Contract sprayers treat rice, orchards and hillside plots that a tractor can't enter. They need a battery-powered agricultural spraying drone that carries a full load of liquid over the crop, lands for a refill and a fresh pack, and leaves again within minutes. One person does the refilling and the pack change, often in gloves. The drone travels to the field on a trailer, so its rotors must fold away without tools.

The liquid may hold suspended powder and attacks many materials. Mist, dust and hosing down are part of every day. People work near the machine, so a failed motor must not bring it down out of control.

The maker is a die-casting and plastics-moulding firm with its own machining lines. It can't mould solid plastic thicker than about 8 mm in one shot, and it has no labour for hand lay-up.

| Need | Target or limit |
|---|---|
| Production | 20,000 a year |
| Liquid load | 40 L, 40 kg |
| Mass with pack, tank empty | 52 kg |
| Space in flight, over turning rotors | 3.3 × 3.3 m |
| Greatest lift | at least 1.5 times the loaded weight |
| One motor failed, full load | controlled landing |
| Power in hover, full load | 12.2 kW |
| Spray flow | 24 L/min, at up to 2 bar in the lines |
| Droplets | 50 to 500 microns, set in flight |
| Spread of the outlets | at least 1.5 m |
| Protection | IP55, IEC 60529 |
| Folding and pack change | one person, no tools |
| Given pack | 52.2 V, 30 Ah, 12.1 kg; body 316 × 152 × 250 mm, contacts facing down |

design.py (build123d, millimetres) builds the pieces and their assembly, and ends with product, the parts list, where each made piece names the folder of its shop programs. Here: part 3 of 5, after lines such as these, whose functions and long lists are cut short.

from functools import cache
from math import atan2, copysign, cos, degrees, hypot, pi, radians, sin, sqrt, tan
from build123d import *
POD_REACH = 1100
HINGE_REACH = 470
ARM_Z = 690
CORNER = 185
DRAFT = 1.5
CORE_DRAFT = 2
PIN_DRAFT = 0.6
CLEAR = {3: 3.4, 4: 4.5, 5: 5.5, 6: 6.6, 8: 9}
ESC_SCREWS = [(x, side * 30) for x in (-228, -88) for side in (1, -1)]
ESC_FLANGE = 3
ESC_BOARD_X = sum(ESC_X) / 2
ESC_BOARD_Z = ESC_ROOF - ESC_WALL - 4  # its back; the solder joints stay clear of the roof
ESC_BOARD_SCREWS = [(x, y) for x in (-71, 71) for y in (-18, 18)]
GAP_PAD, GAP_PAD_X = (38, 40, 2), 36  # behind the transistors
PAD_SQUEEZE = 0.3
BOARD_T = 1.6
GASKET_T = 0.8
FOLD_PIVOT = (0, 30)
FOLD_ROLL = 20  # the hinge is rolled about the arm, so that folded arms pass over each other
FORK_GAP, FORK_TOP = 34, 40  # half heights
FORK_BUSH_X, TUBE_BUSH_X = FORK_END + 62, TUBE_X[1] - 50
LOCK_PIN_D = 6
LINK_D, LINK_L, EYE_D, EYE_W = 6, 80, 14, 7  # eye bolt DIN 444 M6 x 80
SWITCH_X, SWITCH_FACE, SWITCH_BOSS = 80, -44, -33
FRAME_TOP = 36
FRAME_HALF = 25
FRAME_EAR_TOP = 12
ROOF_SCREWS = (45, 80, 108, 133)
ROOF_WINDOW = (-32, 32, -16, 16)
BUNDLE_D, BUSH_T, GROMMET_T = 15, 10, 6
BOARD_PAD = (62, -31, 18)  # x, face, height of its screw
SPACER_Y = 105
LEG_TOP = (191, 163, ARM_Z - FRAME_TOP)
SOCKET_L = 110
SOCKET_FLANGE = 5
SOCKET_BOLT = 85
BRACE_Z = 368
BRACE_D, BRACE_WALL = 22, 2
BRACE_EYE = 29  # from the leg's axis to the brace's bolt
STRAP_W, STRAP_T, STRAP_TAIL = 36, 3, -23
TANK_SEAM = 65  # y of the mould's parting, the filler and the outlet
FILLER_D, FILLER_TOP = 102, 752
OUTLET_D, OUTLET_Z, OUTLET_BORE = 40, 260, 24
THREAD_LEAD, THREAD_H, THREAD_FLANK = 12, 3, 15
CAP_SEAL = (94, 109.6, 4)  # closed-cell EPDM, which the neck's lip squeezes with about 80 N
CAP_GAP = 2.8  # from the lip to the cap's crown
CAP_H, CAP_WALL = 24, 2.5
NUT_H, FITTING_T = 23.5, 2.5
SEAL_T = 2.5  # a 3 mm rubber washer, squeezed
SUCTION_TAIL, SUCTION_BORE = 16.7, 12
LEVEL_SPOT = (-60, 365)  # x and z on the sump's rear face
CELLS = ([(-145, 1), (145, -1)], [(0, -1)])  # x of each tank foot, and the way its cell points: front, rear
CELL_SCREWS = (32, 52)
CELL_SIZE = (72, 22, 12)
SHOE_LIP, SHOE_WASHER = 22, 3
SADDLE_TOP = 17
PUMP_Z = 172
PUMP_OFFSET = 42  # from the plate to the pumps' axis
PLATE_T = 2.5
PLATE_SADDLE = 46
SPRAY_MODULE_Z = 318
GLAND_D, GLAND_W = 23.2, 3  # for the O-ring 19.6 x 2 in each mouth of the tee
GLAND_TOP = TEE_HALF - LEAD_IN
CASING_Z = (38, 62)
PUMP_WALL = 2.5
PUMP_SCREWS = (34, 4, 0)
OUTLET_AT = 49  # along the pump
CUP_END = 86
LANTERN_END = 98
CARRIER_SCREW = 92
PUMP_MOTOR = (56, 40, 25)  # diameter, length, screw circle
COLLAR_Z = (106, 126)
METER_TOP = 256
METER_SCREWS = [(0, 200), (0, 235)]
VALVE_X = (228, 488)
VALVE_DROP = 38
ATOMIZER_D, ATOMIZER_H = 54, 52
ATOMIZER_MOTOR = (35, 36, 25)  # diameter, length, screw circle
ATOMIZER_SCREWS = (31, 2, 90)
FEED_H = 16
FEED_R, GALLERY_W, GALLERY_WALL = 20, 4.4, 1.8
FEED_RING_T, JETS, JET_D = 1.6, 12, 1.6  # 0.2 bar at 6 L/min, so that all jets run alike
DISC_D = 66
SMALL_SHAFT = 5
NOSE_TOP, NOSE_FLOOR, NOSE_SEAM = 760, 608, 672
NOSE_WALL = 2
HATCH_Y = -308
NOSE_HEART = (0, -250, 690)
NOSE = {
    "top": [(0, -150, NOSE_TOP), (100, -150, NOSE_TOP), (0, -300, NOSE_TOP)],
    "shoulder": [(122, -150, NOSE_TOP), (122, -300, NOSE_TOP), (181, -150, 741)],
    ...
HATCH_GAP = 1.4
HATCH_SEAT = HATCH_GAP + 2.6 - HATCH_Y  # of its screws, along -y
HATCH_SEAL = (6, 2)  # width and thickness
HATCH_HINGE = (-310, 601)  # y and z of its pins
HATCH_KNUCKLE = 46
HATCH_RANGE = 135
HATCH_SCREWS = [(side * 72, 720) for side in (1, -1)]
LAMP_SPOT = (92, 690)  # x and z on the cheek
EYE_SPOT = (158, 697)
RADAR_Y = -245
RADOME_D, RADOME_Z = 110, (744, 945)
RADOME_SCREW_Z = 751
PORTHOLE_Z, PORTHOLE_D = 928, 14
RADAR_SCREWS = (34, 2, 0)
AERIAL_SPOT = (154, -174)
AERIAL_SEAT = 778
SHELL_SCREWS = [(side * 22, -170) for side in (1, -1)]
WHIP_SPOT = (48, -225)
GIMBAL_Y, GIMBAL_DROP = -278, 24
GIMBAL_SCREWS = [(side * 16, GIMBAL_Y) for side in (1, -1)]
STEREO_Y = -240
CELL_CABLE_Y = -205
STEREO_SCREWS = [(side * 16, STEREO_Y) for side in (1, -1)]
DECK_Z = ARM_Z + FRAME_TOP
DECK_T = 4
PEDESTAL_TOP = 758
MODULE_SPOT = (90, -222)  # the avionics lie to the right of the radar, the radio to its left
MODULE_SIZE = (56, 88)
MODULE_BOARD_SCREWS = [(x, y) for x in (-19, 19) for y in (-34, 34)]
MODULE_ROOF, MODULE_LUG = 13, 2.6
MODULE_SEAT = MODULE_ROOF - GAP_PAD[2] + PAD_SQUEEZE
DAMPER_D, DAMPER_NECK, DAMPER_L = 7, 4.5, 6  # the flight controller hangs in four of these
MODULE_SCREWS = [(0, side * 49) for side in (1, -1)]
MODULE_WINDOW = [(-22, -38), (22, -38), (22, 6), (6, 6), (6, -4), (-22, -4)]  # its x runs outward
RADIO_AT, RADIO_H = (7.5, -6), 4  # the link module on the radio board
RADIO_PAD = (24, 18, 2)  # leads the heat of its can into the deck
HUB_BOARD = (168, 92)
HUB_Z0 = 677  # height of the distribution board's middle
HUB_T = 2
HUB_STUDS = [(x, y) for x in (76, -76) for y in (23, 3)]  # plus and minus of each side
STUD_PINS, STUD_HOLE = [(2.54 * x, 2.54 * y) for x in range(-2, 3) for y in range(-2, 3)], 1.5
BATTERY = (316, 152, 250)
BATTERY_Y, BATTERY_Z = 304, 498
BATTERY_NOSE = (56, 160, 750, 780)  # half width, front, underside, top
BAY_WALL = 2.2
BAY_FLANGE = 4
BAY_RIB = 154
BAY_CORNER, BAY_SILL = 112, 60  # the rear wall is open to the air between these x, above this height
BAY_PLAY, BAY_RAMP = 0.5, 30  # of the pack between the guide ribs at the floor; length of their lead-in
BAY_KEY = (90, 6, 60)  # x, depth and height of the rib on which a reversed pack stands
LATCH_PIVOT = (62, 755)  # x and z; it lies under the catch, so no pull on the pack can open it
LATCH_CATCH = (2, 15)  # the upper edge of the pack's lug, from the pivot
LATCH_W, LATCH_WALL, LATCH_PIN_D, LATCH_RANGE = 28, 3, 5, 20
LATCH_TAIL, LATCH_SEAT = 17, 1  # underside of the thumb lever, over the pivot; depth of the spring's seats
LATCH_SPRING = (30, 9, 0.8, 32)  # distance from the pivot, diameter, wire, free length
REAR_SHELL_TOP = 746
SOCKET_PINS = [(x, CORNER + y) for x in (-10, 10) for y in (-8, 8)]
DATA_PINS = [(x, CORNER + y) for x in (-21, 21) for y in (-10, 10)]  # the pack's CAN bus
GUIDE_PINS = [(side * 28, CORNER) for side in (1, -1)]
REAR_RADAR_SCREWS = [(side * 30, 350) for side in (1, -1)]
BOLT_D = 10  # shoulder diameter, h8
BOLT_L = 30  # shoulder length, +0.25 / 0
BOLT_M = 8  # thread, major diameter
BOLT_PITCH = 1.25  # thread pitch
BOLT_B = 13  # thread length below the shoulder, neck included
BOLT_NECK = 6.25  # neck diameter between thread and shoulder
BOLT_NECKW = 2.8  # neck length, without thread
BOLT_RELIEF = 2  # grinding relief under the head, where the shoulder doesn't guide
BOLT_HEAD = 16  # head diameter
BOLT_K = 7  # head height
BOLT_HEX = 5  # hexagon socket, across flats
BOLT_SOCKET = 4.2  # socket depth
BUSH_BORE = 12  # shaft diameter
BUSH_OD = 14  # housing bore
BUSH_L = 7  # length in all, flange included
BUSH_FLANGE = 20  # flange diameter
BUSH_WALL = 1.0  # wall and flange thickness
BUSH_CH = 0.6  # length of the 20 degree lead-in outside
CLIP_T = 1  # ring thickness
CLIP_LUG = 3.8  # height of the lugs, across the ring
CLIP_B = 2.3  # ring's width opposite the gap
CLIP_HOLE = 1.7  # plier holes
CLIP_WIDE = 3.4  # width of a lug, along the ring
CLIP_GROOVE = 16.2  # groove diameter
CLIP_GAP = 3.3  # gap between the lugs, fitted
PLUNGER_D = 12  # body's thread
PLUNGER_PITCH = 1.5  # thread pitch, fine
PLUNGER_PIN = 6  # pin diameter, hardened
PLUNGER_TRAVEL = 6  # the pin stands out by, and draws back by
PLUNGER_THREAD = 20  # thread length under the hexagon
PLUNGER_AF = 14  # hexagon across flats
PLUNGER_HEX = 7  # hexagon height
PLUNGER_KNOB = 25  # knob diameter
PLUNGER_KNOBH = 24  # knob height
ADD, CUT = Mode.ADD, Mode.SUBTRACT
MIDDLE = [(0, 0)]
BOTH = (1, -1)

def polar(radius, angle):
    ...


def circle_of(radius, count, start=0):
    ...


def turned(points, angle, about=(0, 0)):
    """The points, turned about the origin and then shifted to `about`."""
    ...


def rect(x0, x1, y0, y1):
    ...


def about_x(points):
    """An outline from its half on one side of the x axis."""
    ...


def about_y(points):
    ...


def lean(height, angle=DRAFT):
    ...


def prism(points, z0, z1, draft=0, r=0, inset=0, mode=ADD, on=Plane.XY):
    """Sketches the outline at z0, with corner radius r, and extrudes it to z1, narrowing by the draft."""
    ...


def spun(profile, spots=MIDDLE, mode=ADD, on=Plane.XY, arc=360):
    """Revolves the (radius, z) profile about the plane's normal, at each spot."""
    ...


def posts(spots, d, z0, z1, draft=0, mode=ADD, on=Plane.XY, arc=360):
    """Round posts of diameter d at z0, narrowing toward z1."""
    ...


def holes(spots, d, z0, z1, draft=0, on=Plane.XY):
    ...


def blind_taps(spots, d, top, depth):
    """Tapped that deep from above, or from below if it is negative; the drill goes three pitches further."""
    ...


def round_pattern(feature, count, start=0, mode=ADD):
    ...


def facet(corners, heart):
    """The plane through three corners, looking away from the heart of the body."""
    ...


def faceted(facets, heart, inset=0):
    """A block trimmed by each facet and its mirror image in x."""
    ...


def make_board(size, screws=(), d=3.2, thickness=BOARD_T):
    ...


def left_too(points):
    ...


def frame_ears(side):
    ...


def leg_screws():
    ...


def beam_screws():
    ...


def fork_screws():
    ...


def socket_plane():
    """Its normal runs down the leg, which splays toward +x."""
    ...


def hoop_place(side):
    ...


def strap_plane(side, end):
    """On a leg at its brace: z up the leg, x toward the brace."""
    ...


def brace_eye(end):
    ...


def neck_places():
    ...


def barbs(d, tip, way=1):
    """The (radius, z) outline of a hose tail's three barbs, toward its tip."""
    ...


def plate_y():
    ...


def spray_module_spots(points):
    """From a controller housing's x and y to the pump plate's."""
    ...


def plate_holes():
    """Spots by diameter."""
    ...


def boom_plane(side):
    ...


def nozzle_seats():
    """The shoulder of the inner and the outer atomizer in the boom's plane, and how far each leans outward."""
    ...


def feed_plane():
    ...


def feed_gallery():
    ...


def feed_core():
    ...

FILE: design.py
def make_feed_plate():
    """Carries the motor on z = 0, and leads the liquid from its tail (-x) into a ring gallery."""
    half, low = GALLERY_W / 2 + GALLERY_WALL, FEED_RING_T - FEED_H
    with BuildPart() as plate:
        posts(MIDDLE, ATOMIZER_D, 0, -2.5, 2)
        for _, y in circle_of(*ATOMIZER_SCREWS):
            prism(rect(-4.5, 4.5, y * 0.7, y * 1.15), 0, -2.5, 2, r=3)
        spun([(FEED_R - half, low), (FEED_R + half, low), (FEED_R + half + 0.2, -2), (FEED_R - half - 0.2, -2)])
        spun([(0, FEED_R), (4.5, FEED_R), *barbs(9, 44), (0, 44)], on=feed_plane())
        prism(about_y([(4.7, 0), (4.5, -FEED_H / 2)]), -FEED_R, -ATOMIZER_D / 2 - 0.5, on=Plane.YZ)
        add([feed_core(), feed_gallery()], mode=CUT)
        holes(MIDDLE, 12.2, -3, 0)
        holes(circle_of(ATOMIZER_MOTOR[2] / 2, 2, 90), CLEAR[3], -3, 0)
        holes(circle_of(*ATOMIZER_SCREWS), 3.2, -3, 0)
    return plate.part


def make_feed_ring():
    """Shuts the gallery, and wets the disc all round. Its spigot melts into the gallery's walls"""
    half, plug = GALLERY_W / 2 + GALLERY_WALL, GALLERY_W / 2
    with BuildPart() as ring:
        spun([(FEED_R + x, z) for x, z in about_y([(half, 0), (half, FEED_RING_T), (plug, FEED_RING_T),
                                                   (plug - 0.05, FEED_RING_T + 0.8)])])
        holes(circle_of(FEED_R, JETS, 180 / JETS), JET_D, 0, FEED_RING_T + 1)
    return ring.part


def make_spray_disc():
    """Ribs fling the liquid outward, and the teeth on the rim break it a second time."""
    r = DISC_D / 2
    with BuildPart() as disc:
        spun([(0, 0), (r, 0), (r - 0.1, 2), (5.2, 2), (5, 11), (0, 11)])
        round_pattern(prism(rect(12, r - 6, -0.6, 0.6), 2, 4.5, 2, mode=Mode.PRIVATE), 18)
        round_pattern(prism(rect(r - 3, r - 0.6, -0.9, 0.9), 2, 8, 2, mode=Mode.PRIVATE), 36, 5)
        with BuildSketch(Plane.XY.offset(2)):
            Circle(SMALL_SHAFT / 2 + 0.06)
            Polygon(*rect(SMALL_SHAFT / 2 - 0.44, 5, -5, 5), align=None, mode=CUT)
        extrude(amount=9, mode=CUT)
        holes(MIDDLE, 3.2, 2, 0, 1)
        holes(MIDDLE, SMALL_SHAFT + 0.6, 11, 7, 4)
    return disc.part


# ======== Nose


@cache
def nose_body(inset=0):
    return faceted(NOSE, NOSE_HEART, inset)


def cheek_plane(side, spot):
    """On the cheek at that x and z, looking outward."""
    cheek = facet([(side * x, y, z) for x, y, z in NOSE["cheek"]], NOSE_HEART)
    origin = cheek.intersect(Axis((side * spot[0], 0, spot[1]), (0, 1, 0)))
    return Plane(origin, cheek.z_dir.cross(Vector(0, 0, 1)), cheek.z_dir)


def frame_clearance(z0, z1):
    """Cuts the room that the front cross frame takes out of a shell."""
    prism(about_y([(134, -205), (218, -289), (218, -100)]), z0, z1, 2, mode=CUT)


@cache
def nose_shell_skin():
    with BuildPart() as skin:
        add(nose_body())
        spun([(0, 735), (25, 735), (23, AERIAL_SEAT - 2), (21, AERIAL_SEAT), (0, AERIAL_SEAT)], left_too([AERIAL_SPOT]))
        spun([(0, NOSE_TOP), (RADOME_D / 2 + 5, NOSE_TOP), (RADOME_D / 2 + 2, NOSE_TOP + 2), (0, NOSE_TOP + 2)],
             [(0, RADAR_Y)])
    return skin.part


def nose_shell_moulding():
    with BuildPart() as shell:
        add(nose_shell_skin())
        add(nose_body(NOSE_WALL), mode=CUT)
        holes(left_too([AERIAL_SPOT]), 46, 735, AERIAL_SEAT - NOSE_WALL - 0.5, 3)
        split(bisect_by=Plane.XY.offset(NOSE_SEAM))
        split(bisect_by=Plane.XZ.offset(-HATCH_Y), keep=Keep.BOTTOM)
        frame_clearance(NOSE_SEAM - 1, DECK_Z + 0.5)
        holes([(0, RADAR_Y)], RADOME_D + 1, NOSE_TOP - 4, NOSE_TOP + 3, 2)
        holes(left_too([AERIAL_SPOT]), 12.4, 770, AERIAL_SEAT)
        holes(SHELL_SCREWS, CLEAR[4], NOSE_TOP - 4, NOSE_TOP)
    return shell.part


def make_nose_shell():
    with BuildPart() as shell:
        add(nose_shell_moulding())
        for side in BOTH:
            holes(MIDDLE, 12.4, -4, 1, on=cheek_plane(side, EYE_SPOT))
    return shell.part


def tray_screws():
    return left_too([(ROOF_SCREWS[0], -CORNER)])


@cache
def nose_tray_skin():
    y, z = HATCH_HINGE
    with BuildPart() as skin:
        add(nose_body())
        holes(tray_screws(), 14, NOSE_FLOOR, ARM_Z - FRAME_TOP - 2.5, 1)
        for side in BOTH:  # lugs for the hatch's pins
            x = side * (HATCH_KNUCKLE - 4.6)
            prism(rect(x - 2.2, x + 2.2, y - 4.5, y + 16), NOSE_FLOOR + 1, z - 4.5, 1)
        prism(rect(-60, 60, y - 9, HATCH_Y), NOSE_FLOOR - 2.5, NOSE_FLOOR + 3, mode=CUT)
    return skin.part


def nose_tray_moulding():
    under = ARM_Z - FRAME_TOP
    with BuildPart() as room:
        add(nose_body(NOSE_WALL))
        posts(tray_screws(), 18, NOSE_FLOOR, under, 1, CUT)
    with BuildPart() as tray:
        add(nose_tray_skin())
        add(room.part, mode=CUT)
        split(bisect_by=Plane.XY.offset(NOSE_SEAM), keep=Keep.BOTTOM)
        prism(rect(-200, 200, -400, HATCH_Y), NOSE_FLOOR - 1, NOSE_TOP, mode=CUT)
        frame_clearance(NOSE_SEAM + 1, under)
        for side in BOTH:  # room for the leg sockets
            prism(rect(side * 158, side * 220, -204, -100), under, NOSE_FLOOR, 2, mode=CUT)
        holes(tray_screws(), CLEAR[5], under - 4, under)
        holes(GIMBAL_SCREWS + STEREO_SCREWS, CLEAR[3], NOSE_FLOOR, NOSE_FLOOR + 3)
        holes([(0, GIMBAL_Y), (0, STEREO_Y), (0, CELL_CABLE_Y), *left_too([WHIP_SPOT])], 12.4, NOSE_FLOOR,
              NOSE_FLOOR + 3)
    return tray.part


def make_nose_tray():
    with BuildPart() as tray:
        add(nose_tray_moulding())
        holes([HATCH_HINGE], 2.95, -60, 60, on=Plane.YZ)
    return tray.part


@cache
def hatch_skin():
    with BuildPart() as skin:
        add(nose_body())
        holes(HATCH_SCREWS, 10.6, 372, HATCH_SEAT, 0.7, on=Plane.XZ)
    return skin.part


def hatch_moulding():
    y, z = HATCH_HINGE
    rim = HATCH_GAP - HATCH_Y
    c, s = polar(1, HATCH_RANGE)
    heel = z + (NOSE_FLOOR - z + (rim + y) * s) / c
    with BuildPart() as room:
        add(nose_body(NOSE_WALL))
        posts(HATCH_SCREWS, 14.6, 372, rim - 1, 0.7, CUT, Plane.XZ)
    with BuildPart() as hatch:
        add(hatch_skin())
        add(room.part, mode=CUT)
        split(bisect_by=Plane.XZ.offset(rim))
        for side in BOTH:  # knuckles, whose heels stop the open hatch on the tray's floor
            x = side * HATCH_KNUCKLE
            prism(rect(x - 2, x + 2, heel, NOSE_FLOOR + 1), rim, rim + 9, 1, on=Plane.XZ)
            prism(rect(x - 2, x + 2, z - 4.5, z + 4.5), rim, -y - 4.5, 1, on=Plane.XZ)
        holes(HATCH_SCREWS, CLEAR[4], rim, rim + 4, on=Plane.XZ)
    return hatch.part


def make_hatch():
    with BuildPart() as hatch:
        add(hatch_moulding())
        holes([HATCH_HINGE], 3.2, -60, 60, on=Plane.YZ)
        for side in BOTH:
            holes(MIDDLE, 12.4, -4, 1, on=cheek_plane(side, LAMP_SPOT))
    return hatch.part


def hatch_outline():
    """The nose's section at the hatch, anticlockwise in x and z."""
    face = section(nose_body(), Plane.XZ.offset(HATCH_GAP / 2 - HATCH_Y), mode=Mode.PRIVATE).face()
    return sorted(((v.X, v.Z) for v in face.vertices()), key=lambda p: atan2(p[1] - NOSE_HEART[2], p[0]))


def make_hatch_seal():
    with BuildPart() as seal:
        prism(hatch_outline(), 0, HATCH_SEAL[1])
        prism(hatch_outline(), 0, HATCH_SEAL[1], inset=HATCH_SEAL[0], mode=CUT)
    return seal.part


def deck_screws():
    return left_too([(ROOF_SCREWS[0], -CORNER), (ROOF_SCREWS[3], -CORNER)])


def module_spots(points):
    return [(side * MODULE_SPOT[0] + x, MODULE_SPOT[1] + y) for side in BOTH for x, y in points]


def radome_screw_planes():
    return [Plane((0, RADAR_Y, RADOME_SCREW_Z), z_dir=polar(1, angle)) for angle in (90, 225, 315)]


def porthole_planes():
    return [Plane((0, RADAR_Y, PORTHOLE_Z), z_dir=out).offset(RADOME_D / 2 - 2.4) for out in circle_of(1, 3, 90)]


@cache
def radio_pad_place():
    """The top of the deck's boss under the link module, which hangs face down."""
    x, y = RADIO_AT
    return module_place(-1) * Pos(x, -y, MODULE_SEAT - BOARD_T - RADIO_H - RADIO_PAD[2] + PAD_SQUEEZE)


def radio_boss():
    """Its outline and the height of its top."""
    (x, y, top), (long, wide, _) = radio_pad_place().position, RADIO_PAD
    return rect(x - long / 2, x + long / 2, y - wide / 2, y + wide / 2), top

def deck_skin():
    top, (boss, boss_top) = DECK_Z + DECK_T, radio_boss()
    with BuildPart() as skin:
        prism(about_y([(142, -160), (142, -200), (124, -212), (124, -279), (84, HATCH_Y - HATCH_GAP)]), DECK_Z, top, 3,
              r=4)
        spun([(0, top), (RADOME_D / 2, top), (RADOME_D / 2 - 0.4, RADOME_Z[0]), (RADOME_D / 2 - 2.4, RADOME_Z[0]),
              (RADOME_D / 2 - 2.7, PEDESTAL_TOP), (0, PEDESTAL_TOP)], [(0, RADAR_Y)])
        posts(SHELL_SCREWS, 10, top, NOSE_TOP - NOSE_WALL, DRAFT)
        prism(boss, top, boss_top, 3, r=1)
    return skin.part


def radar_deck_casting():
    boss, boss_top = radio_boss()
    with BuildPart() as deck:
        add(deck_skin())
        holes([(0, RADAR_Y)], RADOME_D - 10, DECK_Z, PEDESTAL_TOP - 2.5, CORE_DRAFT)
        holes([(0, RADAR_Y - 28)], 24, PEDESTAL_TOP - 3, PEDESTAL_TOP, 5)
        for side in BOTH:
            prism([(side * (MODULE_SPOT[0] + x), MODULE_SPOT[1] + y) for x, y in MODULE_WINDOW], DECK_Z, DECK_Z + DECK_T,
                  5, r=3, mode=CUT)
        prism(boss, DECK_Z, boss_top - 3, 3, r=2, inset=3, mode=CUT)
        for x, z in HATCH_SCREWS:
            prism(rect(x - 6, x + 6, HATCH_Y - HATCH_GAP, HATCH_Y + 6), DECK_Z, z - 6, 1)
    return deck.part


def make_radar_deck():
    with BuildPart() as deck:
        add(radar_deck_casting())
        holes(deck_screws(), CLEAR[5], DECK_Z, DECK_Z + DECK_T)
        holes(module_spots(MODULE_SCREWS), 3, DECK_Z, DECK_Z + DECK_T)
        blind_taps(SHELL_SCREWS, 4, NOSE_TOP - NOSE_WALL, 10)
        holes(turned(circle_of(*RADAR_SCREWS), 0, (0, RADAR_Y)), CLEAR[4], PEDESTAL_TOP - 3, PEDESTAL_TOP)
        holes(HATCH_SCREWS, 4, -HATCH_Y - 7, HATCH_GAP - HATCH_Y, on=Plane.XZ)
        for plane in radome_screw_planes():
            holes(MIDDLE, 3, 45, 56, on=plane)
    return deck.part


def radome_moulding():
    r, (low, top) = RADOME_D / 2, RADOME_Z
    with BuildPart() as radome:
        spun([(r, low), (r - 1.8, top - 28), (r - 2.3, top - 27.5), (r - 2.6, top - 8), (r - 4.5, top - 2.5),
              (r - 9, top),
              (0, top), (0, top - 2), (r - 9.6, top - 2), (r - 6.2, top - 4), (r - 4.6, top - 8.5), (r - 2, low)],
             [(0, RADAR_Y)])
    return radome.part


def make_radome():
    with BuildPart() as radome:
        add(radome_moulding())
        for plane in radome_screw_planes():
            holes(MIDDLE, CLEAR[3], 45, 58, on=plane)
        for plane in porthole_planes():
            holes(MIDDLE, PORTHOLE_D, -5, 1, on=plane)
    return radome.part


def make_porthole():
    r = PORTHOLE_D / 2 - 0.03
    with BuildPart() as window:
        spun([(0, -3), (r - 0.3, -3), (r, -2.7), (r, 0.2), (r - 1.5, 0.2), (r - 3, 1), (2, 1.4), (0, 1.5)])
    return window.part


def make_front_radar():
    with BuildPart() as radar:
        spun([(0, 0), (46, 0), (46, 24), (42, 28), (42, 170), (0, 170)])
        holes(circle_of(*RADAR_SCREWS), 4, 0, 10)
    return radar.part


def make_rear_radar():
    """Hangs by the foot at z = 0"""
    with BuildPart() as radar:
        spun(about_x([(0, 56), (32, 56), (37, 51)]), [(0, -44)], on=Plane.YZ)
        prism(rect(-40, 40, -14, 14), 0, -16, r=5)
        holes([(x, 0) for x, _ in REAR_RADAR_SCREWS], 4, -10, 0)
    return radar.part


def module_lid_casting():
    x, y = MODULE_SIZE[0] / 2, MODULE_SIZE[1] / 2
    with BuildPart() as lid:
        prism(rect(-x, x, -y, y), 0, MODULE_ROOF + 2, 3, r=5)
        prism(rect(-6, 6, -y - 10, y + 10), 0, MODULE_LUG, 3, r=4)
        for k in range(-3, 4):
            prism(rect(4 - x, x - 4, 8 * k - 1.1, 8 * k + 1.1), MODULE_ROOF + 1, MODULE_ROOF + 9, 2)
        prism(rect(-x, x, -y, y), 0, MODULE_ROOF, 3, r=3, inset=2, mode=CUT)
        for end in (MODULE_SEAT, MODULE_ROOF + 7.5):
            posts(MODULE_BOARD_SCREWS, 6.6, MODULE_ROOF + 1, end, 2)
    return lid.part


def make_module_lid():
    with BuildPart() as lid:
        add(module_lid_casting())
        holes(MODULE_SCREWS, CLEAR[3], 0, MODULE_LUG)
        blind_taps(MODULE_BOARD_SCREWS, 3, MODULE_SEAT, -5.5)
    return lid.part


def make_stud_unit(head):
    """A lamp, camera or aerial on an M12 x 1 stud; the head is its (radius, z) outline."""
    with BuildPart() as unit:
        spun([(0, -10), (6, -10), (6, 0), *head, (0, head[-1][1])])
    return unit.part


def make_vision_camera():
    """Fisheye lens in a ribbed housing, whose lid has four screws."""
    with BuildPart() as camera:
        add(make_stud_unit([(15, 0), (15, 9), (12, 10), (10, 14), (5, 17)]))
        prism(rect(-25, 25, -19, 19), 0, 7, 8, r=5)
        posts(rect(-19, 19, -13, 13), 4, 6, 7.8, 10)
        for x, y in left_too([(20.5, y) for y in (-6, -2, 2, 6)]):
            prism(rect(x - 3.5, x + 3.5, y - 0.8, y + 0.8), 7, 5, mode=CUT)
    return camera.part


def make_grommet(bore, neck, d, wall, length):
    """Its groove takes a wall of that thickness, at half its length."""
    lip = (length - wall) / 2
    with BuildPart() as grommet:
        spun(rect(bore / 2, d / 2, 0, length))
        chamfer(grommet.edges().filter_by(GeomType.CIRCLE).group_by(SortBy.RADIUS)[-1], 0.6)
        spun(rect(neck / 2 + 0.1, d, lip, lip + wall), mode=CUT)
    return grommet.part


def make_compass():
    """Clips on the front brace, whose axis is x, 320 below the pack's leads"""
    r = BRACE_D / 2
    with BuildPart() as compass:
        spun(rect(r, r + 2, -8, 8), on=Plane.YZ)
        prism(about_y([(r - 0.5, 0), (r - 0.5, -4), (r + 4, -12), (r + 4, -15)]), -9, 9, mode=CUT, on=Plane.YZ)
        prism(rect(-14, 14, r + 0.5, r + 11), -6, 8, r=2)
    return compass.part


def make_stereo_bar():
    """Looks down; its top is z = 0."""
    with BuildPart() as bar:
        prism(rect(-36, 36, -11, 11), 0, -14, 6, r=8)
        posts(left_too([(24, 0)]), 13, -14, -17, 20)
        holes([(x, 0) for x, _ in STEREO_SCREWS], 3, -8, 0)
    return bar.part


def make_gimbal_yoke():
    """The origin lies on the tilt axis, which is x."""
    with BuildPart() as yoke:
        prism(rect(-30, 30, -14, 14), GIMBAL_DROP, GIMBAL_DROP - 4, r=5)
        for side in BOTH:
            prism(rect(-13, 13, -13, GIMBAL_DROP), side * 12.5, side * 30, r=6, on=Plane.YZ)
        holes(MIDDLE, 8.06, -22, 22, on=Plane.YZ)
        holes([(x, 0) for x, _ in GIMBAL_SCREWS], 3, GIMBAL_DROP - 8, GIMBAL_DROP)
    return yoke.part


def make_gimbal_camera():
    with BuildPart() as camera:
        prism(rect(-14, 14, -13, 13), -12.3, 12.3, r=6, on=Plane.YZ)
        posts(MIDDLE, 8, -21.9, 21.9, on=Plane.YZ)
        spun([(0, 10), (9, 10), (9, 19), (7, 19), (6, 17.5), (0, 18.5)], on=Plane.XZ)
    return camera.part


def hub_screws():
    pad, _, high = BOARD_PAD
    return left_too([(pad, ARM_Z - HUB_Z0 + side * high) for side in BOTH])


def make_distribution_board():
    with BuildPart() as board:
        add(make_board(HUB_BOARD, hub_screws(), 4.3, HUB_T))
        for stud in HUB_STUDS:
            holes(turned(STUD_PINS, 0, stud), STUD_HOLE, 0, HUB_T)
    return board.part


# ======== Battery and its bay


def bay_outline():
    """At the rim. Its front wall clears the cross frame's pads."""
    x, front = BATTERY[0] / 2 + 7, CORNER - BOARD_PAD[1]
    return rect(-x, x, front, BATTERY_Y + BATTERY[1] / 2 + 7)


def bay_cutaway():
    return about_y([(BAY_CORNER - 12, BATTERY_Z + BAY_SILL), (BAY_CORNER, DECK_Z + BAY_FLANGE + 1)])


def guide_rib(spot, angle):
    """Stands off the pack's side at that spot, toward that angle, and runs out into the wall at the rim."""
    top, knee = DECK_Z + BAY_FLANGE, DECK_Z + BAY_FLANGE - BAY_RAMP
    wall = max(Vector(p).dot(Vector(polar(1, angle))) for p in turned(bay_outline(), 0, (-spot[0], -spot[1]))) - BAY_WALL
    with BuildPart() as rib:
        prism([(BAY_PLAY, BATTERY_Z - 5), (wall + 1, BATTERY_Z - 5), (wall + 1, top), (wall + 0.2, top),
               (BAY_PLAY + lean(knee - BATTERY_Z, 0.55), knee)], -4, 4, on=Plane.XZ)
        prism(rect(-20, 30, -2.7, 2.7), BATTERY_Z - 5, top, 0.52, mode=Mode.INTERSECT)
    return Pos(*spot) * Rot(0, 0, angle) * rib.part


def make_battery_bay():
    top, floor = DECK_Z + BAY_FLANGE, BATTERY_Z - 4
    x, y, (key, deep, high) = BATTERY[0] / 2, BATTERY[1] / 2, BAY_KEY
    with BuildPart() as room:
        prism(bay_outline(), top, floor, 1, r=10, inset=BAY_WALL)
        for rib in (-120, -60, 60, 120):  # the pack stands on these ribs
            prism(rect(rib - 1, rib + 1, 200, 400), floor - 1, BATTERY_Z, 1, mode=CUT)
        for side in BOTH:
            add([guide_rib((side * (x - 24), BATTERY_Y + end * y), 90 * end) for end in BOTH], mode=CUT)
            add(guide_rib((side * x, BATTERY_Y - y + 24), 90 - 90 * side), mode=CUT)
        prism(rect(key - 1.7, key + 1.7, 200, BATTERY_Y - y + deep), floor - 1, BATTERY_Z + high, PIN_DRAFT, mode=CUT)
    with BuildPart() as bay:
        prism(bay_outline(), top, BATTERY_Z - 7, 1, r=12)
        prism(rect(-150, 150, CORNER - 22, CORNER + 40), top, DECK_Z, 2, r=6)
        for side in BOTH:  # these ribs lean on the cross frame, next to the side walls
            face = CORNER + FRAME_HALF - lean(top - ARM_Z)
            prism(rect(side * BAY_RIB - 2, side * BAY_RIB + 2, face, face + 11), top, ARM_Z, DRAFT)
        add(room.part, mode=CUT)
        prism(bay_cutaway(), -BATTERY_Y, -BATTERY_Y - 2 * y, mode=CUT, on=Plane.XZ)
        prism(turned(rect(*ROOF_WINDOW), 0, (0, CORNER)), top, DECK_Z, 2, r=8, mode=CUT)
        prism(rect(-50, 50, 245, 325), floor, floor - 4, 2, r=10, mode=CUT)
        holes(left_too([(s, CORNER) for s in ROOF_SCREWS]), CLEAR[5] + 0.2, top, DECK_Z, 1)
        holes(REAR_RADAR_SCREWS, CLEAR[4], floor - 4, floor)
    return bay.part


def make_battery():
    x, y, high = BATTERY[0] / 2, BATTERY[1] / 2, BATTERY[2]
    half, front, under, top = BATTERY_NOSE
    lid = BATTERY_Z + high
    with BuildPart() as pack:
        prism(rect(-x, x, BATTERY_Y - y, BATTERY_Y + y), BATTERY_Z, lid, r=14)
        chamfer(pack.faces().sort_by(Axis.Z)[-1].edges(), 9)
        chamfer(pack.faces().sort_by(Axis.Z)[0].edges(), 6)
        key, deep, _ = BAY_KEY
        prism(rect(key - 8, key + 8, BATTERY_Y - y, BATTERY_Y - y + deep + 3), BATTERY_Z, BATTERY_Z + 70, mode=CUT)
        for side in BOTH:  # a sunk panel in each end
            prism(rect(BATTERY_Y - 40, BATTERY_Y + 50, BATTERY_Z + 30, lid - 30), side * x, side * (x - 2), 30, r=8,
                  mode=CUT, on=Plane.YZ)
        prism(rect(-half, half, front, BATTERY_Y - y + 40), under, top, r=8)
        prism(rect(-half, half, BATTERY_Y - y, BATTERY_Y - y + 40), lid - 12, under, r=8)
        prism(about_y([(92, lid - 12), (68, lid + 34)]), -BATTERY_Y - 13, 13 - BATTERY_Y, r=6, on=Plane.XZ)
        prism(about_y([(64, lid), (56, lid + 22)]), -BATTERY_Y - 14, 14 - BATTERY_Y, r=4, mode=CUT, on=Plane.XZ)
        for k in range(-5, 6):  # cooling slots
            prism(rect(24 * k - 6, 24 * k + 6, 600, 735), -BATTERY_Y - y, 3 - BATTERY_Y - y, mode=CUT, on=Plane.XZ)
        holes(SOCKET_PINS, 9, under, under + 22)
        holes(DATA_PINS, 2, under, under + 10)
        spun([(0, under), (6.5, under), (3.6, under + 4), (3.6, under + 28), (0, under + 28)], GUIDE_PINS, CUT)
        edge, catch = (a + b for a, b in zip(LATCH_PIVOT, LATCH_CATCH))
        prism([(half, catch), (edge, catch), (edge, catch - 3), (half, catch - 9)], -CORNER - 13, 13 - CORNER, on=Plane.XZ)
    return pack.part


def make_battery_socket():
    low, top = DECK_Z + BAY_FLANGE, BATTERY_NOSE[2]
    with BuildPart() as socket:
        prism(rect(-54, 54, CORNER - 19, CORNER + 19), low, low + 6, r=14)
        prism(rect(-37, 37, CORNER - 18, CORNER + 18), low, top, r=14)
        spun([(0, top), (4.5, top), (4.5, top + 18), (3, top + 20), (0, top + 20)], SOCKET_PINS)
        spun([(0, top), (3.5, top), (3.5, top + 20), (1, top + 26), (0, top + 26)], GUIDE_PINS)
        posts(DATA_PINS, 2, top, top + 8)
        holes(left_too([(ROOF_SCREWS[0], CORNER)]), CLEAR[5], low, top)
    return socket.part


def rear_shell_screws():
    """The first two also hold the latch."""
    return [(side * x, CORNER) for side in BOTH for x in ROOF_SCREWS[1:3]]


def rear_shell_body(inset):
    with BuildPart() as body:
        prism(rect(-166, 166, CORNER - 25, CORNER + 28), DECK_Z + BAY_FLANGE, REAR_SHELL_TOP - inset, 14, r=12 - inset,
              inset=inset)
    return body.part


def make_rear_shell():
    with BuildPart() as shell:
        add(rear_shell_body(0))
        add(rear_shell_body(NOSE_WALL), mode=CUT)
        posts(rear_shell_screws(), 10.5, REAR_SHELL_TOP - 1, DECK_Z + BAY_FLANGE, 1)
        holes(rear_shell_screws(), CLEAR[5] + 0.4, DECK_Z, REAR_SHELL_TOP, 0.5)
        prism(rect(-38, 38, CORNER - 18.5, CORNER + 18.5), REAR_SHELL_TOP - 2.5, REAR_SHELL_TOP, r=14, mode=CUT)
    return shell.part


def latch_floor():
    """The floor of the latch's channel, from the pivot."""
    return REAR_SHELL_TOP + LATCH_WALL - LATCH_PIVOT[1]


def latch_spring_length():
    return LATCH_TAIL - latch_floor() + 2 * LATCH_SEAT


def latch_section():
    """The two flats of its heel stop it on the channel's floor, shut and open."""
    floor, (edge, catch), tail = latch_floor(), LATCH_CATCH, LATCH_TAIL
    heel = [(-3.5, floor), (-lean(floor, LATCH_RANGE / 2), floor), *turned([(7, floor)], LATCH_RANGE)]
    thumb = [(8, tail - 3), (11, tail), (48, tail), (48, tail + 4), (12, tail + 4)]
    barb = [(7, catch + 12), (edge + 2.5, catch + 12), (edge - 4.2, catch + 1.5), (edge - 4.2, catch + 0.3),
            (edge + 0.8, catch + 0.3), (edge + 0.8, 6), (-2.5, 4.8), (-5, 2), (-5, -2)]
    with BuildSketch(Plane.XZ) as section:
        Polygon(*heel, *thumb, *barb, align=None)
        fillet(section.vertices(), 0.5)
    return section.sketch


def make_battery_latch():
    """One hand presses its lever while the other lifts the pack. The origin is its pivot"""
    reach, d, _, _ = LATCH_SPRING
    with BuildPart() as latch:
        extrude(latch_section(), amount=LATCH_W / 2, both=True)
        holes(MIDDLE, LATCH_PIN_D + 0.1, -LATCH_W, LATCH_W, on=Plane.XZ)
        holes([(reach, 0)], d + 0.5, LATCH_TAIL, LATCH_TAIL + LATCH_SEAT)
    return latch.part


def channel_section():
    inner, floor = LATCH_W / 2 + 0.3, latch_floor()
    with BuildSketch(Plane.YZ) as section:
        Polygon(*about_y([(0, floor - LATCH_WALL), (inner + LATCH_WALL, floor - LATCH_WALL), (inner + LATCH_WALL, 7),
                          (inner, 7), (inner, floor)])[1:], align=None)
        fillet(section.vertices(), 0.3)
    return section.sketch


def channel_screws():
    return [(x - LATCH_PIVOT[0], 0) for x, _ in rear_shell_screws()[:2]]


def channel_ends():
    return -5.5, channel_screws()[1][0] + 10


def make_latch_channel():
    """The origin is the latch's pivot"""
    (x0, x1), (reach, d, _, _), floor = channel_ends(), LATCH_SPRING, latch_floor()
    with BuildPart() as channel:
        extrude(channel_section().moved(Pos(x0, 0, 0)), amount=x1 - x0, dir=(1, 0, 0))
        holes(MIDDLE, LATCH_PIN_D, -LATCH_W, LATCH_W, on=Plane.XZ)
        holes(channel_screws(), CLEAR[5], floor, floor - LATCH_WALL)
        holes([(reach, 0)], d + 0.5, floor, floor - LATCH_SEAT)
    return channel.part


# ======== Standard parts


def make_screw(kind, d, length):
    """ISO 4762 cap screw, ISO 7380 button head, ISO 4026 set screw or pan-head tapping screw."""
    r = d / 2
    if kind == "ISO4762":
        head = {3: 5.5, 4: 7, 5: 8.5, 6: 10}[d] / 2
        crown = [(head, 0), (head, 0.9 * d), (head - 0.1 * d, d)]
    elif kind == "ISO4026":
        crown = []
    else:
        head, high = (0.95 * d if d < 6 else 5.25), (0.55 if kind == "ISO7380" else 0.8) * d
        crown = [(head, 0), (head, 0.25 * high), (0.8 * head, 0.65 * high), (0.45 * head, high)]
    tip = (0.1 * d, 0.8 * d) if kind == "TAPPING" else (0.38 * d, 0.12 * d)
    top = crown[-1][1] if crown else 0
    with BuildPart() as screw:
        spun([(0, -length), (tip[0], -length), (r, tip[1] - length), (r, 0), *crown, (0, top)])
        prism(circle_of((0.46 if kind == "ISO4762" else 0.3) * d, 6), top, top - 0.4 * d, mode=CUT)
    return screw.part


def make_nut(d, flats, high, collar=0):
    with BuildPart() as nut:
        prism(circle_of(flats / 2 / cos(pi / 6), 6), 0, high)
        if collar:
            posts(MIDDLE, flats - 0.5, high, high + collar, 20)
        holes(MIDDLE, d, 0, high + collar)
    return nut.part


def make_dowel(d, length):
    with BuildPart() as dowel:
        Cylinder(d / 2, length, align=(Align.CENTER, Align.CENTER, Align.MIN))
        chamfer(dowel.edges().filter_by(GeomType.CIRCLE), d / 10)
    return dowel.part


def make_hose_clip(tail):
    """Its band is drawn with the end of the hose under it"""
    with BuildPart() as clip:
        spun(rect(tail / 2, tail / 2 + 2, -9, 0))
        prism(rect(-2.5, 2.5, tail / 2 + 1, tail / 2 + 4), -8, -1, r=0.8)
    return clip.part


def make_o_ring(bore, cord):
    with BuildPart() as ring:
        Torus((bore + cord) / 2, cord / 2)
    return ring.part


def make_disc_springs(bore, d, thickness, count, height):
    """A stack as it is fitted; an inner edge is uppermost."""
    rise = height / count
    with BuildPart() as stack:
        for k in range(count):
            high, low = (bore / 2, d / 2) if (count - k) % 2 else (d / 2, bore / 2)
            land, z = copysign(0.4, high - low), k * rise
            spun([(low, z), (low + land, z), (high, z + rise - thickness), (high, z + rise), (high - land, z + rise),
                  (low, z + thickness)])
    return stack.part


def make_eye_bolt():
    """DIN 444 LB; the eye's axis is z, and the shank runs along x."""
    with BuildPart() as bolt:
        posts(MIDDLE, EYE_D, -EYE_W / 2, EYE_W / 2)
        chamfer(bolt.edges().filter_by(GeomType.CIRCLE), 1)
        posts(MIDDLE, LINK_D, 0, LINK_L, on=Plane.YZ)
        holes(MIDDLE, LOCK_PIN_D + 0.06, -EYE_W, EYE_W)
    return bolt.part


def make_plunger_body():
    """The hexagon's underside is z = 0."""
    with BuildPart() as body:
        posts(MIDDLE, PLUNGER_D, 0, -PLUNGER_THREAD)
        chamfer(body.edges().group_by(Axis.Z)[0], 0.6 * PLUNGER_PITCH)
        prism(circle_of(PLUNGER_AF / 2 / cos(pi / 6), 6), 0, PLUNGER_HEX)
        holes(MIDDLE, PLUNGER_PIN + 0.06, -PLUNGER_THREAD, PLUNGER_HEX)
    return body.part


def make_plunger_knob():
    low, r = PLUNGER_HEX, PLUNGER_KNOB / 2
    with BuildPart() as plunger:
        posts(MIDDLE, PLUNGER_PIN, low, -PLUNGER_THREAD - PLUNGER_TRAVEL)
        chamfer(plunger.edges().group_by(Axis.Z)[0], 0.08 * PLUNGER_PIN)
        with BuildSketch(Plane.XZ):
            with BuildLine():
                neck = Spline((0.62 * r, low), (0.94 * r, low + 0.55 * PLUNGER_KNOBH), tangents=((-0.1, 1), (1, 0.9)))
                rim = ThreePointArc(neck @ 1, (r, low + 0.65 * PLUNGER_KNOBH), (0.93 * r, low + 0.76 * PLUNGER_KNOBH))
                crown = Spline(rim @ 1, (0, low + PLUNGER_KNOBH), tangents=((-0.6, 0.5), (-1, 0)))
                Polyline(crown @ 1, (0, low), neck @ 0)
            make_face()
        revolve(axis=Axis.Z)
    return plunger.part


def make_blade_bolt():
    down = (Align.CENTER, Align.CENTER, Align.MAX)
    with BuildPart() as screw:
        with Locations((0, 0, BOLT_L + BOLT_K)):
            Cylinder(BOLT_HEAD / 2, BOLT_K, align=down)
        chamfer(screw.edges().group_by(Axis.Z)[-1], 0.04 * BOLT_HEAD)
        with BuildSketch(Plane.XY.offset(BOLT_L + BOLT_K)):
            RegularPolygon(BOLT_HEX / 2, 6, major_radius=False)
        extrude(amount=-BOLT_SOCKET, mode=Mode.SUBTRACT)
        with Locations((0, 0, BOLT_L)):
            Cylinder(0.47 * BOLT_D, BOLT_RELIEF, align=down)
        with Locations((0, 0, BOLT_L - BOLT_RELIEF)):
            Cylinder(BOLT_D / 2, BOLT_L - BOLT_RELIEF, align=down)  # the ground shoulder
        chamfer(screw.edges().group_by(Axis.Z)[0], 0.03 * BOLT_D)
        Cylinder(BOLT_NECK / 2, BOLT_NECKW, align=down)
        with Locations((0, 0, -BOLT_NECKW)):
            Cylinder(BOLT_M / 2, BOLT_B - BOLT_NECKW, align=down)  # the thread, at its major diameter
        chamfer(screw.edges().group_by(Axis.Z)[0], 0.6 * BOLT_PITCH)
    return screw.part


def make_hinge_bush():
    lead = BUSH_CH * tan(radians(20))
    with BuildPart() as bush:
        with Locations((0, 0, BUSH_WALL - BUSH_L)):
            Cylinder(BUSH_OD / 2, BUSH_L, align=(Align.CENTER, Align.CENTER, Align.MIN))
        chamfer(bush.edges().filter_by(GeomType.CIRCLE).sort_by(Axis.Z)[0], BUSH_CH, lead,
                reference=bush.faces().filter_by(GeomType.CYLINDER)[0])
        Cylinder(BUSH_FLANGE / 2, BUSH_WALL, align=(Align.CENTER, Align.CENTER, Align.MIN))
        Cylinder(BUSH_BORE / 2, 3 * BUSH_L, mode=Mode.SUBTRACT)
        fillet(bush.edges().filter_by(GeomType.CIRCLE).group_by(Axis.Z)[-1].sort_by(SortBy.RADIUS)[0],
               0.9 * BUSH_WALL)  # the bend
        with Locations((0, -BUSH_FLANGE / 2, 0)):
            Box(0.1 + 0.008 * BUSH_OD, BUSH_FLANGE, 3 * BUSH_L, mode=Mode.SUBTRACT)  # the joint
    return bush.part


def make_circlip():
    inner = CLIP_GROOVE / 2  # it sits on the groove's floor
    across = CLIP_GAP / 2 + CLIP_WIDE / 2  # from the middle to a plier hole
    with BuildPart() as ring:
        with BuildSketch() as flat:
            with Locations((0, 0.2 * CLIP_B)):
                Circle(inner + 0.8 * CLIP_B)  # off centre: the ring thins towards its lugs
            with Locations((-across, -0.6 * inner), (across, -0.6 * inner)):
                Rectangle(CLIP_WIDE, inner + CLIP_LUG, align=(Align.CENTER, Align.MAX))
            Circle(inner + CLIP_LUG, mode=Mode.INTERSECT)
            Circle(inner, mode=Mode.SUBTRACT)
            Rectangle(CLIP_GAP, inner + 2 * CLIP_LUG, align=(Align.CENTER, Align.MAX), mode=Mode.SUBTRACT)
            fillet(flat.vertices(), 0.15 * CLIP_B)
            down = sqrt((inner + CLIP_LUG - CLIP_HOLE) ** 2 - across**2)
            with Locations((-across, -down), (across, -down)):
                Circle(CLIP_HOLE / 2, mode=Mode.SUBTRACT)  # for the pliers
        extrude(amount=CLIP_T)
    return ring.part


# ======== Where each copy sits, what it moves with, and the order in which it is fitted

PLACES, BODIES, JOINS, JOINTS, STOPS, SPRINGS, DRIVES = {}, {"frame": []}, [], [], [], [], []
FASTENERS = {}
UP, DOWN, HOME = (0, 0, 1), (0, 0, -1), Location()
OVER = Rot(180, 0, 0)
# Each arm's bearing, the roll of its hinge, and the way its upper rotor turns
ARMS = {
    "front right": (-45, -FOLD_ROLL, 1),
    "front left": (-135, 180 + FOLD_ROLL, -1),
    "rear right": (45, 180 - FOLD_ROLL, -1),
    "rear left": (135, FOLD_ROLL, 1),
}
SIDES = {1: "right", -1: "left"}


def nth(side):
    return BOTH.index(side) + 1


def point(place, *xyz):
    return [round(v, 3) for v in (place * Pos(*xyz)).position]


def way(place, *xyz):
    return [round(v, 6) for v in ((place * Pos(*xyz)).position - place.position).normalized()]


def place_copy(piece, place, body="frame"):
    PLACES.setdefault(piece, []).append(place)
    name = f"{piece}-{len(PLACES[piece])}"
    BODIES.setdefault(body, []).append(name)
    return name


class Bench:
    """A list of assembly steps. A copy comes from a direction in its own frame."""

    def __init__(self, body="frame"):
        self.steps, self.body = [], body

    def put_all(self, piece, places, comes=UP, travel=60, body=None):
        names = [place_copy(piece, place, body or self.body) for place in places]
        self.steps.append({"put": names, "from": way(places[0], *comes), "travel": travel})
        return names

    def put(self, piece, place=HOME, comes=UP, travel=60, body=None):
        return self.put_all(piece, [place], comes, travel, body)[0]

    def unit(self, fixed, moving, place, body, comes=UP, travel=60):
        """Both parts of a bought unit, in one step."""
        self.put(fixed, place, comes, travel)
        self.steps[-1]["put"].append(place_copy(moving, place, body))
        return list(self.steps[-1]["put"])

    def screws(self, kind, d, length, face, spots=MIDDLE, body=None, travel=0):
        """Their heads bear on z = 0 of `face`."""
        noun = {"ISO4762": "Cap screw M", "ISO7380": "Button screw M", "ISO4026": "Set screw M",
                "TAPPING": "Tapping screw "}
        piece = f"{noun[kind]}{d}x{length}"
        FASTENERS[piece] = (kind, d, length)
        return self.put_all(piece, [face * Pos(*spot) for spot in spots], UP, travel or length + 4, body)

    def by_way_of(self, *moves):
        """The last step takes these moves, from its place outward."""
        self.steps[-1] = {"put": self.steps[-1]["put"], "path": moves}

    def take(self, name, other, comes, travel):
        self.steps += [{"group": name, "steps": other.steps}, {"put": [f"@{name}"], "from": comes, "travel": travel}]


def level(z):
    return Pos(0, 0, z)


def under(z, spots):
    """A face that looks down at that height, and the spots as it sees them."""
    return level(z) * OVER, [(x, -y) for x, y in spots]


def join(a, b, how):
    JOINS.append([a, b, how])


def hinge(name, on, moves, place, **more):
    JOINTS.append({"name": name, "type": "hinge", "on": on, "moves": moves, "at": point(place, 0, 0, 0),
                   "axis": way(place, *UP), **more})


def slide(name, place, travel, **more):
    JOINTS.append({"name": name, "type": "slide", "on": "frame", "moves": name, "at": point(place, 0, 0, 0),
                   "axis": way(place, *UP), "range": [0, travel], **more})


def stops(joint, pairs):
    STOPS.extend({"joint": joint, "at": at, "between": pair} for at, pair in pairs.items())


def unscrews(name, place, pitch, turns, **more):
    """Returns the joint's value at which the body is off its thread."""
    JOINTS.append({"name": name, "type": "screw", "on": "frame", "moves": name, "at": point(place, 0, 0, 0),
                   "axis": way(place, *UP), "pitch": pitch, "range": [0, 360 * turns], "comes_out": True, **more})
    return {name: 360 * turns}


def hinge_place(arm):
    bearing, roll, _ = ARMS[arm]
    return Rot(0, 0, bearing) * Pos(HINGE_REACH, 0, ARM_Z) * Rot(roll, 0, 0)


def switch_place(arm):
    return hinge_place(arm) * Pos(SWITCH_X, SWITCH_FACE) * Rot(90, 0, 0)


def pod_place(arm, tier="upper"):
    return Rot(0, 0, ARMS[arm][0]) * Pos(POD_REACH, 0, ARM_Z) * (HOME if tier == "upper" else OVER)


def frame_place(end, upper=True):
    return Rot(0, 0, 180 * end) * Pos(0, -CORNER, ARM_Z) * (HOME if upper else Rot(0, 180, 0))


def brace_place(end):
    return Pos(0, brace_eye(end).Y, BRACE_Z)


def cell_places():
    return [brace_place(end) * Pos(x, 0, 0) * Rot(0, 0, 90 - 90 * points) for end in (0, 1) for x, points in CELLS[end]]


def plate_place():
    return Plane((0, plate_y(), 0), (-1, 0, 0), (0, 1, 0)).location


def boot_place():
    return plate_place() * Pos(0, SPRAY_MODULE_Z) * OVER


def pump_place(side):
    return Plane((0, plate_y() - PUMP_OFFSET, PUMP_Z), (0, 1, 0), (side, 0, 0)).location


def atomizer_place(side, outer):
    seat, angle = nozzle_seats()[outer]
    return boom_plane(side).location * Plane(seat, polar(1, angle), polar(1, 90 + angle)).location


def valve_place(side, outer):
    return boom_plane(side).location * Pos(VALVE_X[outer], 0, 0) * Rot(0 if outer else side * 50, 0, 0)


def hub_place():
    return Plane((0, BOARD_PAD[1] - CORNER, HUB_Z0), (1, 0, 0), (0, -1, 0)).location


def module_place(side):
    return Pos(side * MODULE_SPOT[0], MODULE_SPOT[1], DECK_Z + DECK_T)


def suction_tails():
    """Both ends of a hose: copy, frame, the tip of its tail, the way the tail points, its diameter."""
    return (("Sump fitting-1", HOME, (0, TANK_SEAM, OUTLET_Z - SEAL_T - 16), DOWN, SUCTION_TAIL),
            ("Suction tee-1", pump_place(1), (-36, 0, 0), (-1, 0, 0), SUCTION_TAIL))


def boom_tails(side):
    n = nth(side)
    inner, outer = ((f"{kind} valve-{n}", valve_place(side, k)) for k, kind in enumerate(("Inner", "Outer")))
    inlet, onward = ((-28, -VALVE_DROP, 0), (-1, 0, 0)), ((26, -VALVE_DROP, 0), (1, 0, 0), 9)
    feeds = [(f"Feed plate-{2 * n - 1 + k}", atomizer_place(side, k), (-44, 0, -ATOMIZER_H - FEED_H / 2), (-1, 0, 0), 9)
             for k in (0, 1)]
    meter = ("Flow meter-1", plate_place(), (-side * (OUTLET_AT + 32), METER_TOP, PLATE_T + 21), (-side, 0, 0), 12)
    return {
        "Main": (meter, (*inner, *inlet, 12)),
        "Boom": (inner + onward, (*outer, *inlet, 9)),
        "Inner": ((*inner, (0, -VALVE_DROP - 24, 0), (0, -1, 0), 9), feeds[0]),
        "Outer": (outer + onward, feeds[1]),
    }


def fit_hose_clips(line, tails):
    for copy, place, tip, out, d in tails:
        join(line.put(f"Hose clip {d + 4:.0f}", place * Plane(tip, z_dir=out).location, UP, 15), copy, "clamp")


def socket_places():
    return [Pos(side * LEG_TOP[0], end * LEG_TOP[1], LEG_TOP[2]) * Rot(0, 0, 90 - 90 * side)
            for side in BOTH for end in BOTH]


def fit_landing_gear(line):
    leg = socket_plane()
    for at in socket_places():
        line.put("Leg socket", at, DOWN)
    for end in (0, 1):
        line.screws("ISO4762", 5, 16, frame_place(end, False) * level(FRAME_TOP + SOCKET_FLANGE), leg_screws(), travel=150)
    for side in BOTH:
        line.put("Landing hoop", hoop_place(side).location, (0, -1, 0), SOCKET_L)
    for at in socket_places():
        across = at * Plane(leg.offset(SOCKET_BOLT).origin, leg.y_dir, -leg.x_dir).location
        line.screws("ISO7380", 5, 40, across * level(16.5))
        line.put("Lock nut M5", across * OVER * level(16.5), UP, 12)


def fit_pump(bench, side):
    at, name = pump_place(side), f"{SIDES[side]} pump"
    wet, dry = Bench(), Bench()
    cup = wet.put("Pump cup", at)
    join(wet.put("Pump spindle", at * level(CUP_END - 32), DOWN), cup, "press")
    wheel = Bench(name)
    impeller = wheel.put("Impeller", at)
    inner = wheel.put("Inner magnet", at)
    join(inner, impeller, "glue")
    wet.take(f"{name} wheel", wheel, way(at, *DOWN), 50)
    wet.put("Casing O-ring", at * level(CASING_Z[1] - 0.8), DOWN)
    wet.put("Pump casing", at, DOWN)
    motor = dry.unit("Pump motor", "Pump motor rotor", at * level(LANTERN_END), name)
    dry.put("Pump lantern", at, DOWN)
    dry.screws("ISO7380", 3, 8, at * level(LANTERN_END - PUMP_WALL) * OVER, circle_of(PUMP_MOTOR[2] / 2, 2, 90))
    carrier = dry.put("Magnet carrier", at, DOWN, body=name)
    dry.screws("ISO4026", 3, 6, at * Pos(8, 0, CARRIER_SCREW) * Rot(0, 90, 0), body=name, travel=40)
    outer = dry.put("Outer magnet", at * level(65), DOWN, body=name)
    join(outer, carrier, "glue")
    collar = at * level(sum(COLLAR_Z) / 2)
    wet.take(f"{name} drive", dry, way(at, *UP), 50)
    wet.screws("TAPPING", 3.5, 19, at * level(CASING_Z[1] + 5), circle_of(*PUMP_SCREWS))
    join(wet.put("Pump collar", collar), motor[0], "clamp")
    wet.screws("ISO4762", 4, 16, collar * Pos(-7, -PUMP_MOTOR[0] / 2 - 10, 0) * Rot(0, -90, 0))
    wet.put("Port O-ring", at * level(GLAND_TOP - GLAND_W / 2), DOWN)
    bench.take(name, wet, way(at, *UP), 40)
    hinge(name, "frame", name, at * level(CUP_END) * OVER)
    DRIVES.append({"joint": name, "by": motor, "rated": 0.25, "peak": 0.5, "speed": 48000})


def fit_housed_board(bench, name, board, at):
    """A varnished board is screwed into its finned housing, parts and sockets toward the open side."""
    module, back = Bench(bench.body), at * Pos(ESC_BOARD_X, 0, ESC_BOARD_Z) * OVER
    housing = module.put("Controller housing", at)
    join(module.put("Thermal pad", back * Pos(GAP_PAD_X, 0, PAD_SQUEEZE - GAP_PAD[2])), housing, "glue")
    module.put(board, back)
    module.screws("ISO7380", 3, 6, back * level(BOARD_T), ESC_BOARD_SCREWS)
    bench.take(name, module, way(at, *UP), 30)


def fit_nose_module(bench, side):
    """The flight controller hangs in dampers; the radio is screwed down between two thermal pads."""
    at, module, board = module_place(side), Bench(), MODULES[side][:-2]
    seat = at * level(MODULE_SEAT) * OVER
    lid = module.put("Module lid", at)
    if side > 0:
        card = Bench()
        copy = card.put(board, seat * level((DAMPER_L - BOARD_T) / 2))
        for damper in card.put_all("Board damper", [seat * Pos(*spot) for spot in MODULE_BOARD_SCREWS]):
            join(damper, copy, "press")
        module.take("damped board", card, DOWN, 30)
        module.screws("ISO7380", 3, 10, seat * level(DAMPER_L), MODULE_BOARD_SCREWS)
    else:
        join(module.put("Thermal pad", seat * level(PAD_SQUEEZE - GAP_PAD[2])), lid, "glue")
        module.put(board, seat)
        module.screws("ISO7380", 3, 6, seat * level(BOARD_T), MODULE_BOARD_SCREWS)
    bench.take(board.lower(), module, UP, 30)
    bench.screws("ISO7380", 3, 6, at * level(MODULE_LUG), MODULE_SCREWS)


def screw_on(bench, name, place, seal):
    """The last step turns a cap on its neck, until it squeezes the seal."""
    bench.by_way_of([THREAD_LEAD / 4 * v for v in way(place, *UP)], [60 * v for v in way(place, *UP)])
    bench.steps[-1] |= {"lead": THREAD_LEAD, "at": point(place, 0, 0, 0)}
    unscrews(name, place, THREAD_LEAD, 1 / 4, holds_by=[seal, "Tank-1"])

def fit_tank(line):
    """Tank, load cells and braces are built aside, and raised between the hoops."""
    unit, necks = Bench(), neck_places()
    tank = unit.put("Tank")
    outlet, filler = Pos(0, TANK_SEAM, OUTLET_Z - SEAL_T), necks[FILLER_D] * level(CAP_GAP)
    join(strainer := unit.put("Strainer", outlet, DOWN), tank, "press")
    unit.put("Sump fitting", outlet, DOWN)
    unit.put("Sump nut", nut := necks[OUTLET_D] * level(SEAL_T + FITTING_T), body="sump nut")
    screw_on(unit, "sump nut", nut, strainer)
    join(unit.put("Level switch", Pos(LEVEL_SPOT[0], 200, LEVEL_SPOT[1]) * Rot(-90, 0, 0)), tank, "press")
    for at, end in zip(cell_places(), (0, 0, 1)):
        top = at * level(SADDLE_TOP + CELL_SIZE[2])
        join(unit.put("Tank foot", top, DOWN), tank, "weld")
        unit.put(("Front tank shoe", "Rear tank shoe")[end],
                 Pos(top.position) * level(SHOE_WASHER) * Rot(0, 0, 180 - 180 * end), DOWN, 150)
        unit.put("Washer M16", top, DOWN, 150)
        unit.put("Load cell", at * level(SADDLE_TOP), DOWN, 150)
        unit.screws("ISO7380", 6, 20, at * level(SADDLE_TOP) * OVER)
        unit.put("Brace saddle", at, DOWN, 150)
    for end, piece in enumerate(("Front brace", "Rear brace")):
        unit.put(piece, brace_place(end), DOWN, 150)
    for at in cell_places():
        unit.put("Brace saddle", at * OVER, UP, 150)
        unit.screws("ISO7380", 5, 45, at * OVER * level(SADDLE_TOP), [(x, 0) for x in CELL_SCREWS])
    line.take("tank unit", unit, DOWN, 760)
    spots, reach = [(BRACE_EYE, 0), (STRAP_TAIL, 0)], BRACE_WALL + STRAP_T
    for at in (strap_plane(side, end).location for end in (0, 1) for side in BOTH):
        for half in (HOME, OVER):
            line.put("Brace clamp", at * half, (0, 1, 0), 30)
        line.screws("ISO4762", 5, 20, at * Rot(-90, 0, 0) * level(reach), spots)
        line.put_all("Lock nut M5", [at * Rot(90, 0, 0) * Pos(x, y, reach) for x, y in spots], UP, 12)
    join(line.put("Compass", brace_place(0)), "Front brace-1", "snap")
    line.by_way_of((0, 0, 30), (0, -100, 0))
    lid = Bench("tank cap")
    cap = lid.put("Tank cap", filler)
    join(seal := lid.put("Cap seal", filler * level(-CAP_SEAL[2]), DOWN), cap, "press")
    join(lid.put("Vent valve", filler * level(CAP_WALL)), cap, "press")
    line.take("cap", lid, UP, 60)
    screw_on(line, "tank cap", filler, seal)


def fit_pump_unit(line):
    plate, unit = plate_place(), Bench()
    back = plate * level(PLATE_T)
    unit.put("Suction tee", pump_place(1) * Rot(0, 0, 180))
    for side in BOTH:
        fit_pump(unit, side)
    unit.put("Pump plate", plate)
    unit.screws("ISO7380", 5, 8, back, plate_holes()[CLEAR[5]][4:8])
    unit.put("Flow meter", back)
    face, spots = under(0, METER_SCREWS)
    unit.screws("ISO7380", 5, 10, plate * face, spots)
    module = back * Pos(-ESC_BOARD_X, SPRAY_MODULE_Z, GASKET_T)
    unit.put("Controller gasket", module * level(-GASKET_T))
    fit_housed_board(unit, "spray module", "Spray board", module)
    unit.screws("ISO7380", 3, 12, module * level(ESC_FLANGE), ESC_SCREWS)
    unit.put_all("Lock nut M3", [plate * Pos(*spot) * OVER for spot in spray_module_spots(ESC_SCREWS)], UP, 10)
    flat = brace_place(1) * Rot(-90, 0, 0)
    saddles = [flat * Rot(0, 0, turn) * Pos(PLATE_SADDLE, 0, 0) for turn in (0, 180)]
    line.put_all("Brace saddle", [at * OVER for at in saddles])
    line.by_way_of((0, -15, 0), (0, 0, -200))
    line.put_all("Brace saddle", saddles)
    line.take("pump unit", unit, (0, 1, 0), 200)
    spots = plate_holes()[CLEAR[5]][:4]
    line.screws("ISO7380", 5, 45, back, spots)
    line.put_all("Lock nut M5", [plate * Pos(x, y, -2 * SADDLE_TOP) * OVER for x, y in spots], UP, 12)
    fit_hose_clips(line, suction_tails())


def fit_frame(line):
    """The heavy cables are laid in the open lower halves, and threaded through beams and forks, before it is shut."""
    line.put_all("Cross frame half", [frame_place(end, False) for end in (0, 1)])
    join(line.put("Window grommet", Pos(0, CORNER, ARM_Z - FRAME_TOP - 2)), "Cross frame half-2", "glue")
    for side in BOTH:
        at, beam = Pos(side * CORNER, 0, ARM_Z), Bench()
        name = beam.put("Side beam", at)
        for end in (-1, 1):
            seat = at * Plane((0, end * SPACER_Y, 0), (side, 0, 0), (0, -side, 0)).offset(-BUSH_T / 2).location
            join(beam.put("Beam spacer", seat, (0, 0, -side * end), 80), name, "press")
        line.take(f"{SIDES[side]} beam", beam, UP, 100)
    for arm in ARMS:
        at, fork = hinge_place(arm), Bench()
        name = fork.put("Hinge fork", at)
        for half in (HOME, OVER):
            join(fork.put("Hinge bush", at * Pos(*FOLD_PIVOT) * half * level(FORK_GAP) * OVER, UP, 12), name, "press")
        join(fork.put("Fork bush", at * Plane.YZ.offset(FORK_BUSH_X).location, DOWN, 80), name, "press")
        line.take(f"{arm} fork", fork, UP, 100)
    for half in (HOME, Rot(0, 180, 0)):
        at = frame_place(0) * half * Plane.XZ.offset(FRAME_HALF - 4).location
        join(line.put("Gate grommet", at, way(at.inverse(), *UP)), "Cross frame half-1", "glue")
    line.put_all("Cross frame half", [frame_place(end) for end in (0, 1)], UP, 100)
    for half in (frame_place(end, upper) for end in (0, 1) for upper in (True, False)):
        line.screws("ISO4762", 6, 25, half * level(FRAME_EAR_TOP), frame_ears(-1))
        line.screws("ISO7380", 6, 12, half * level(FRAME_TOP + 2), fork_screws())
        line.screws("ISO7380", 5, 8, half * level(FRAME_TOP), beam_screws())
    line.put("Distribution board", hub_place())
    line.screws("ISO7380", 4, 10, hub_place() * level(HUB_T), hub_screws())
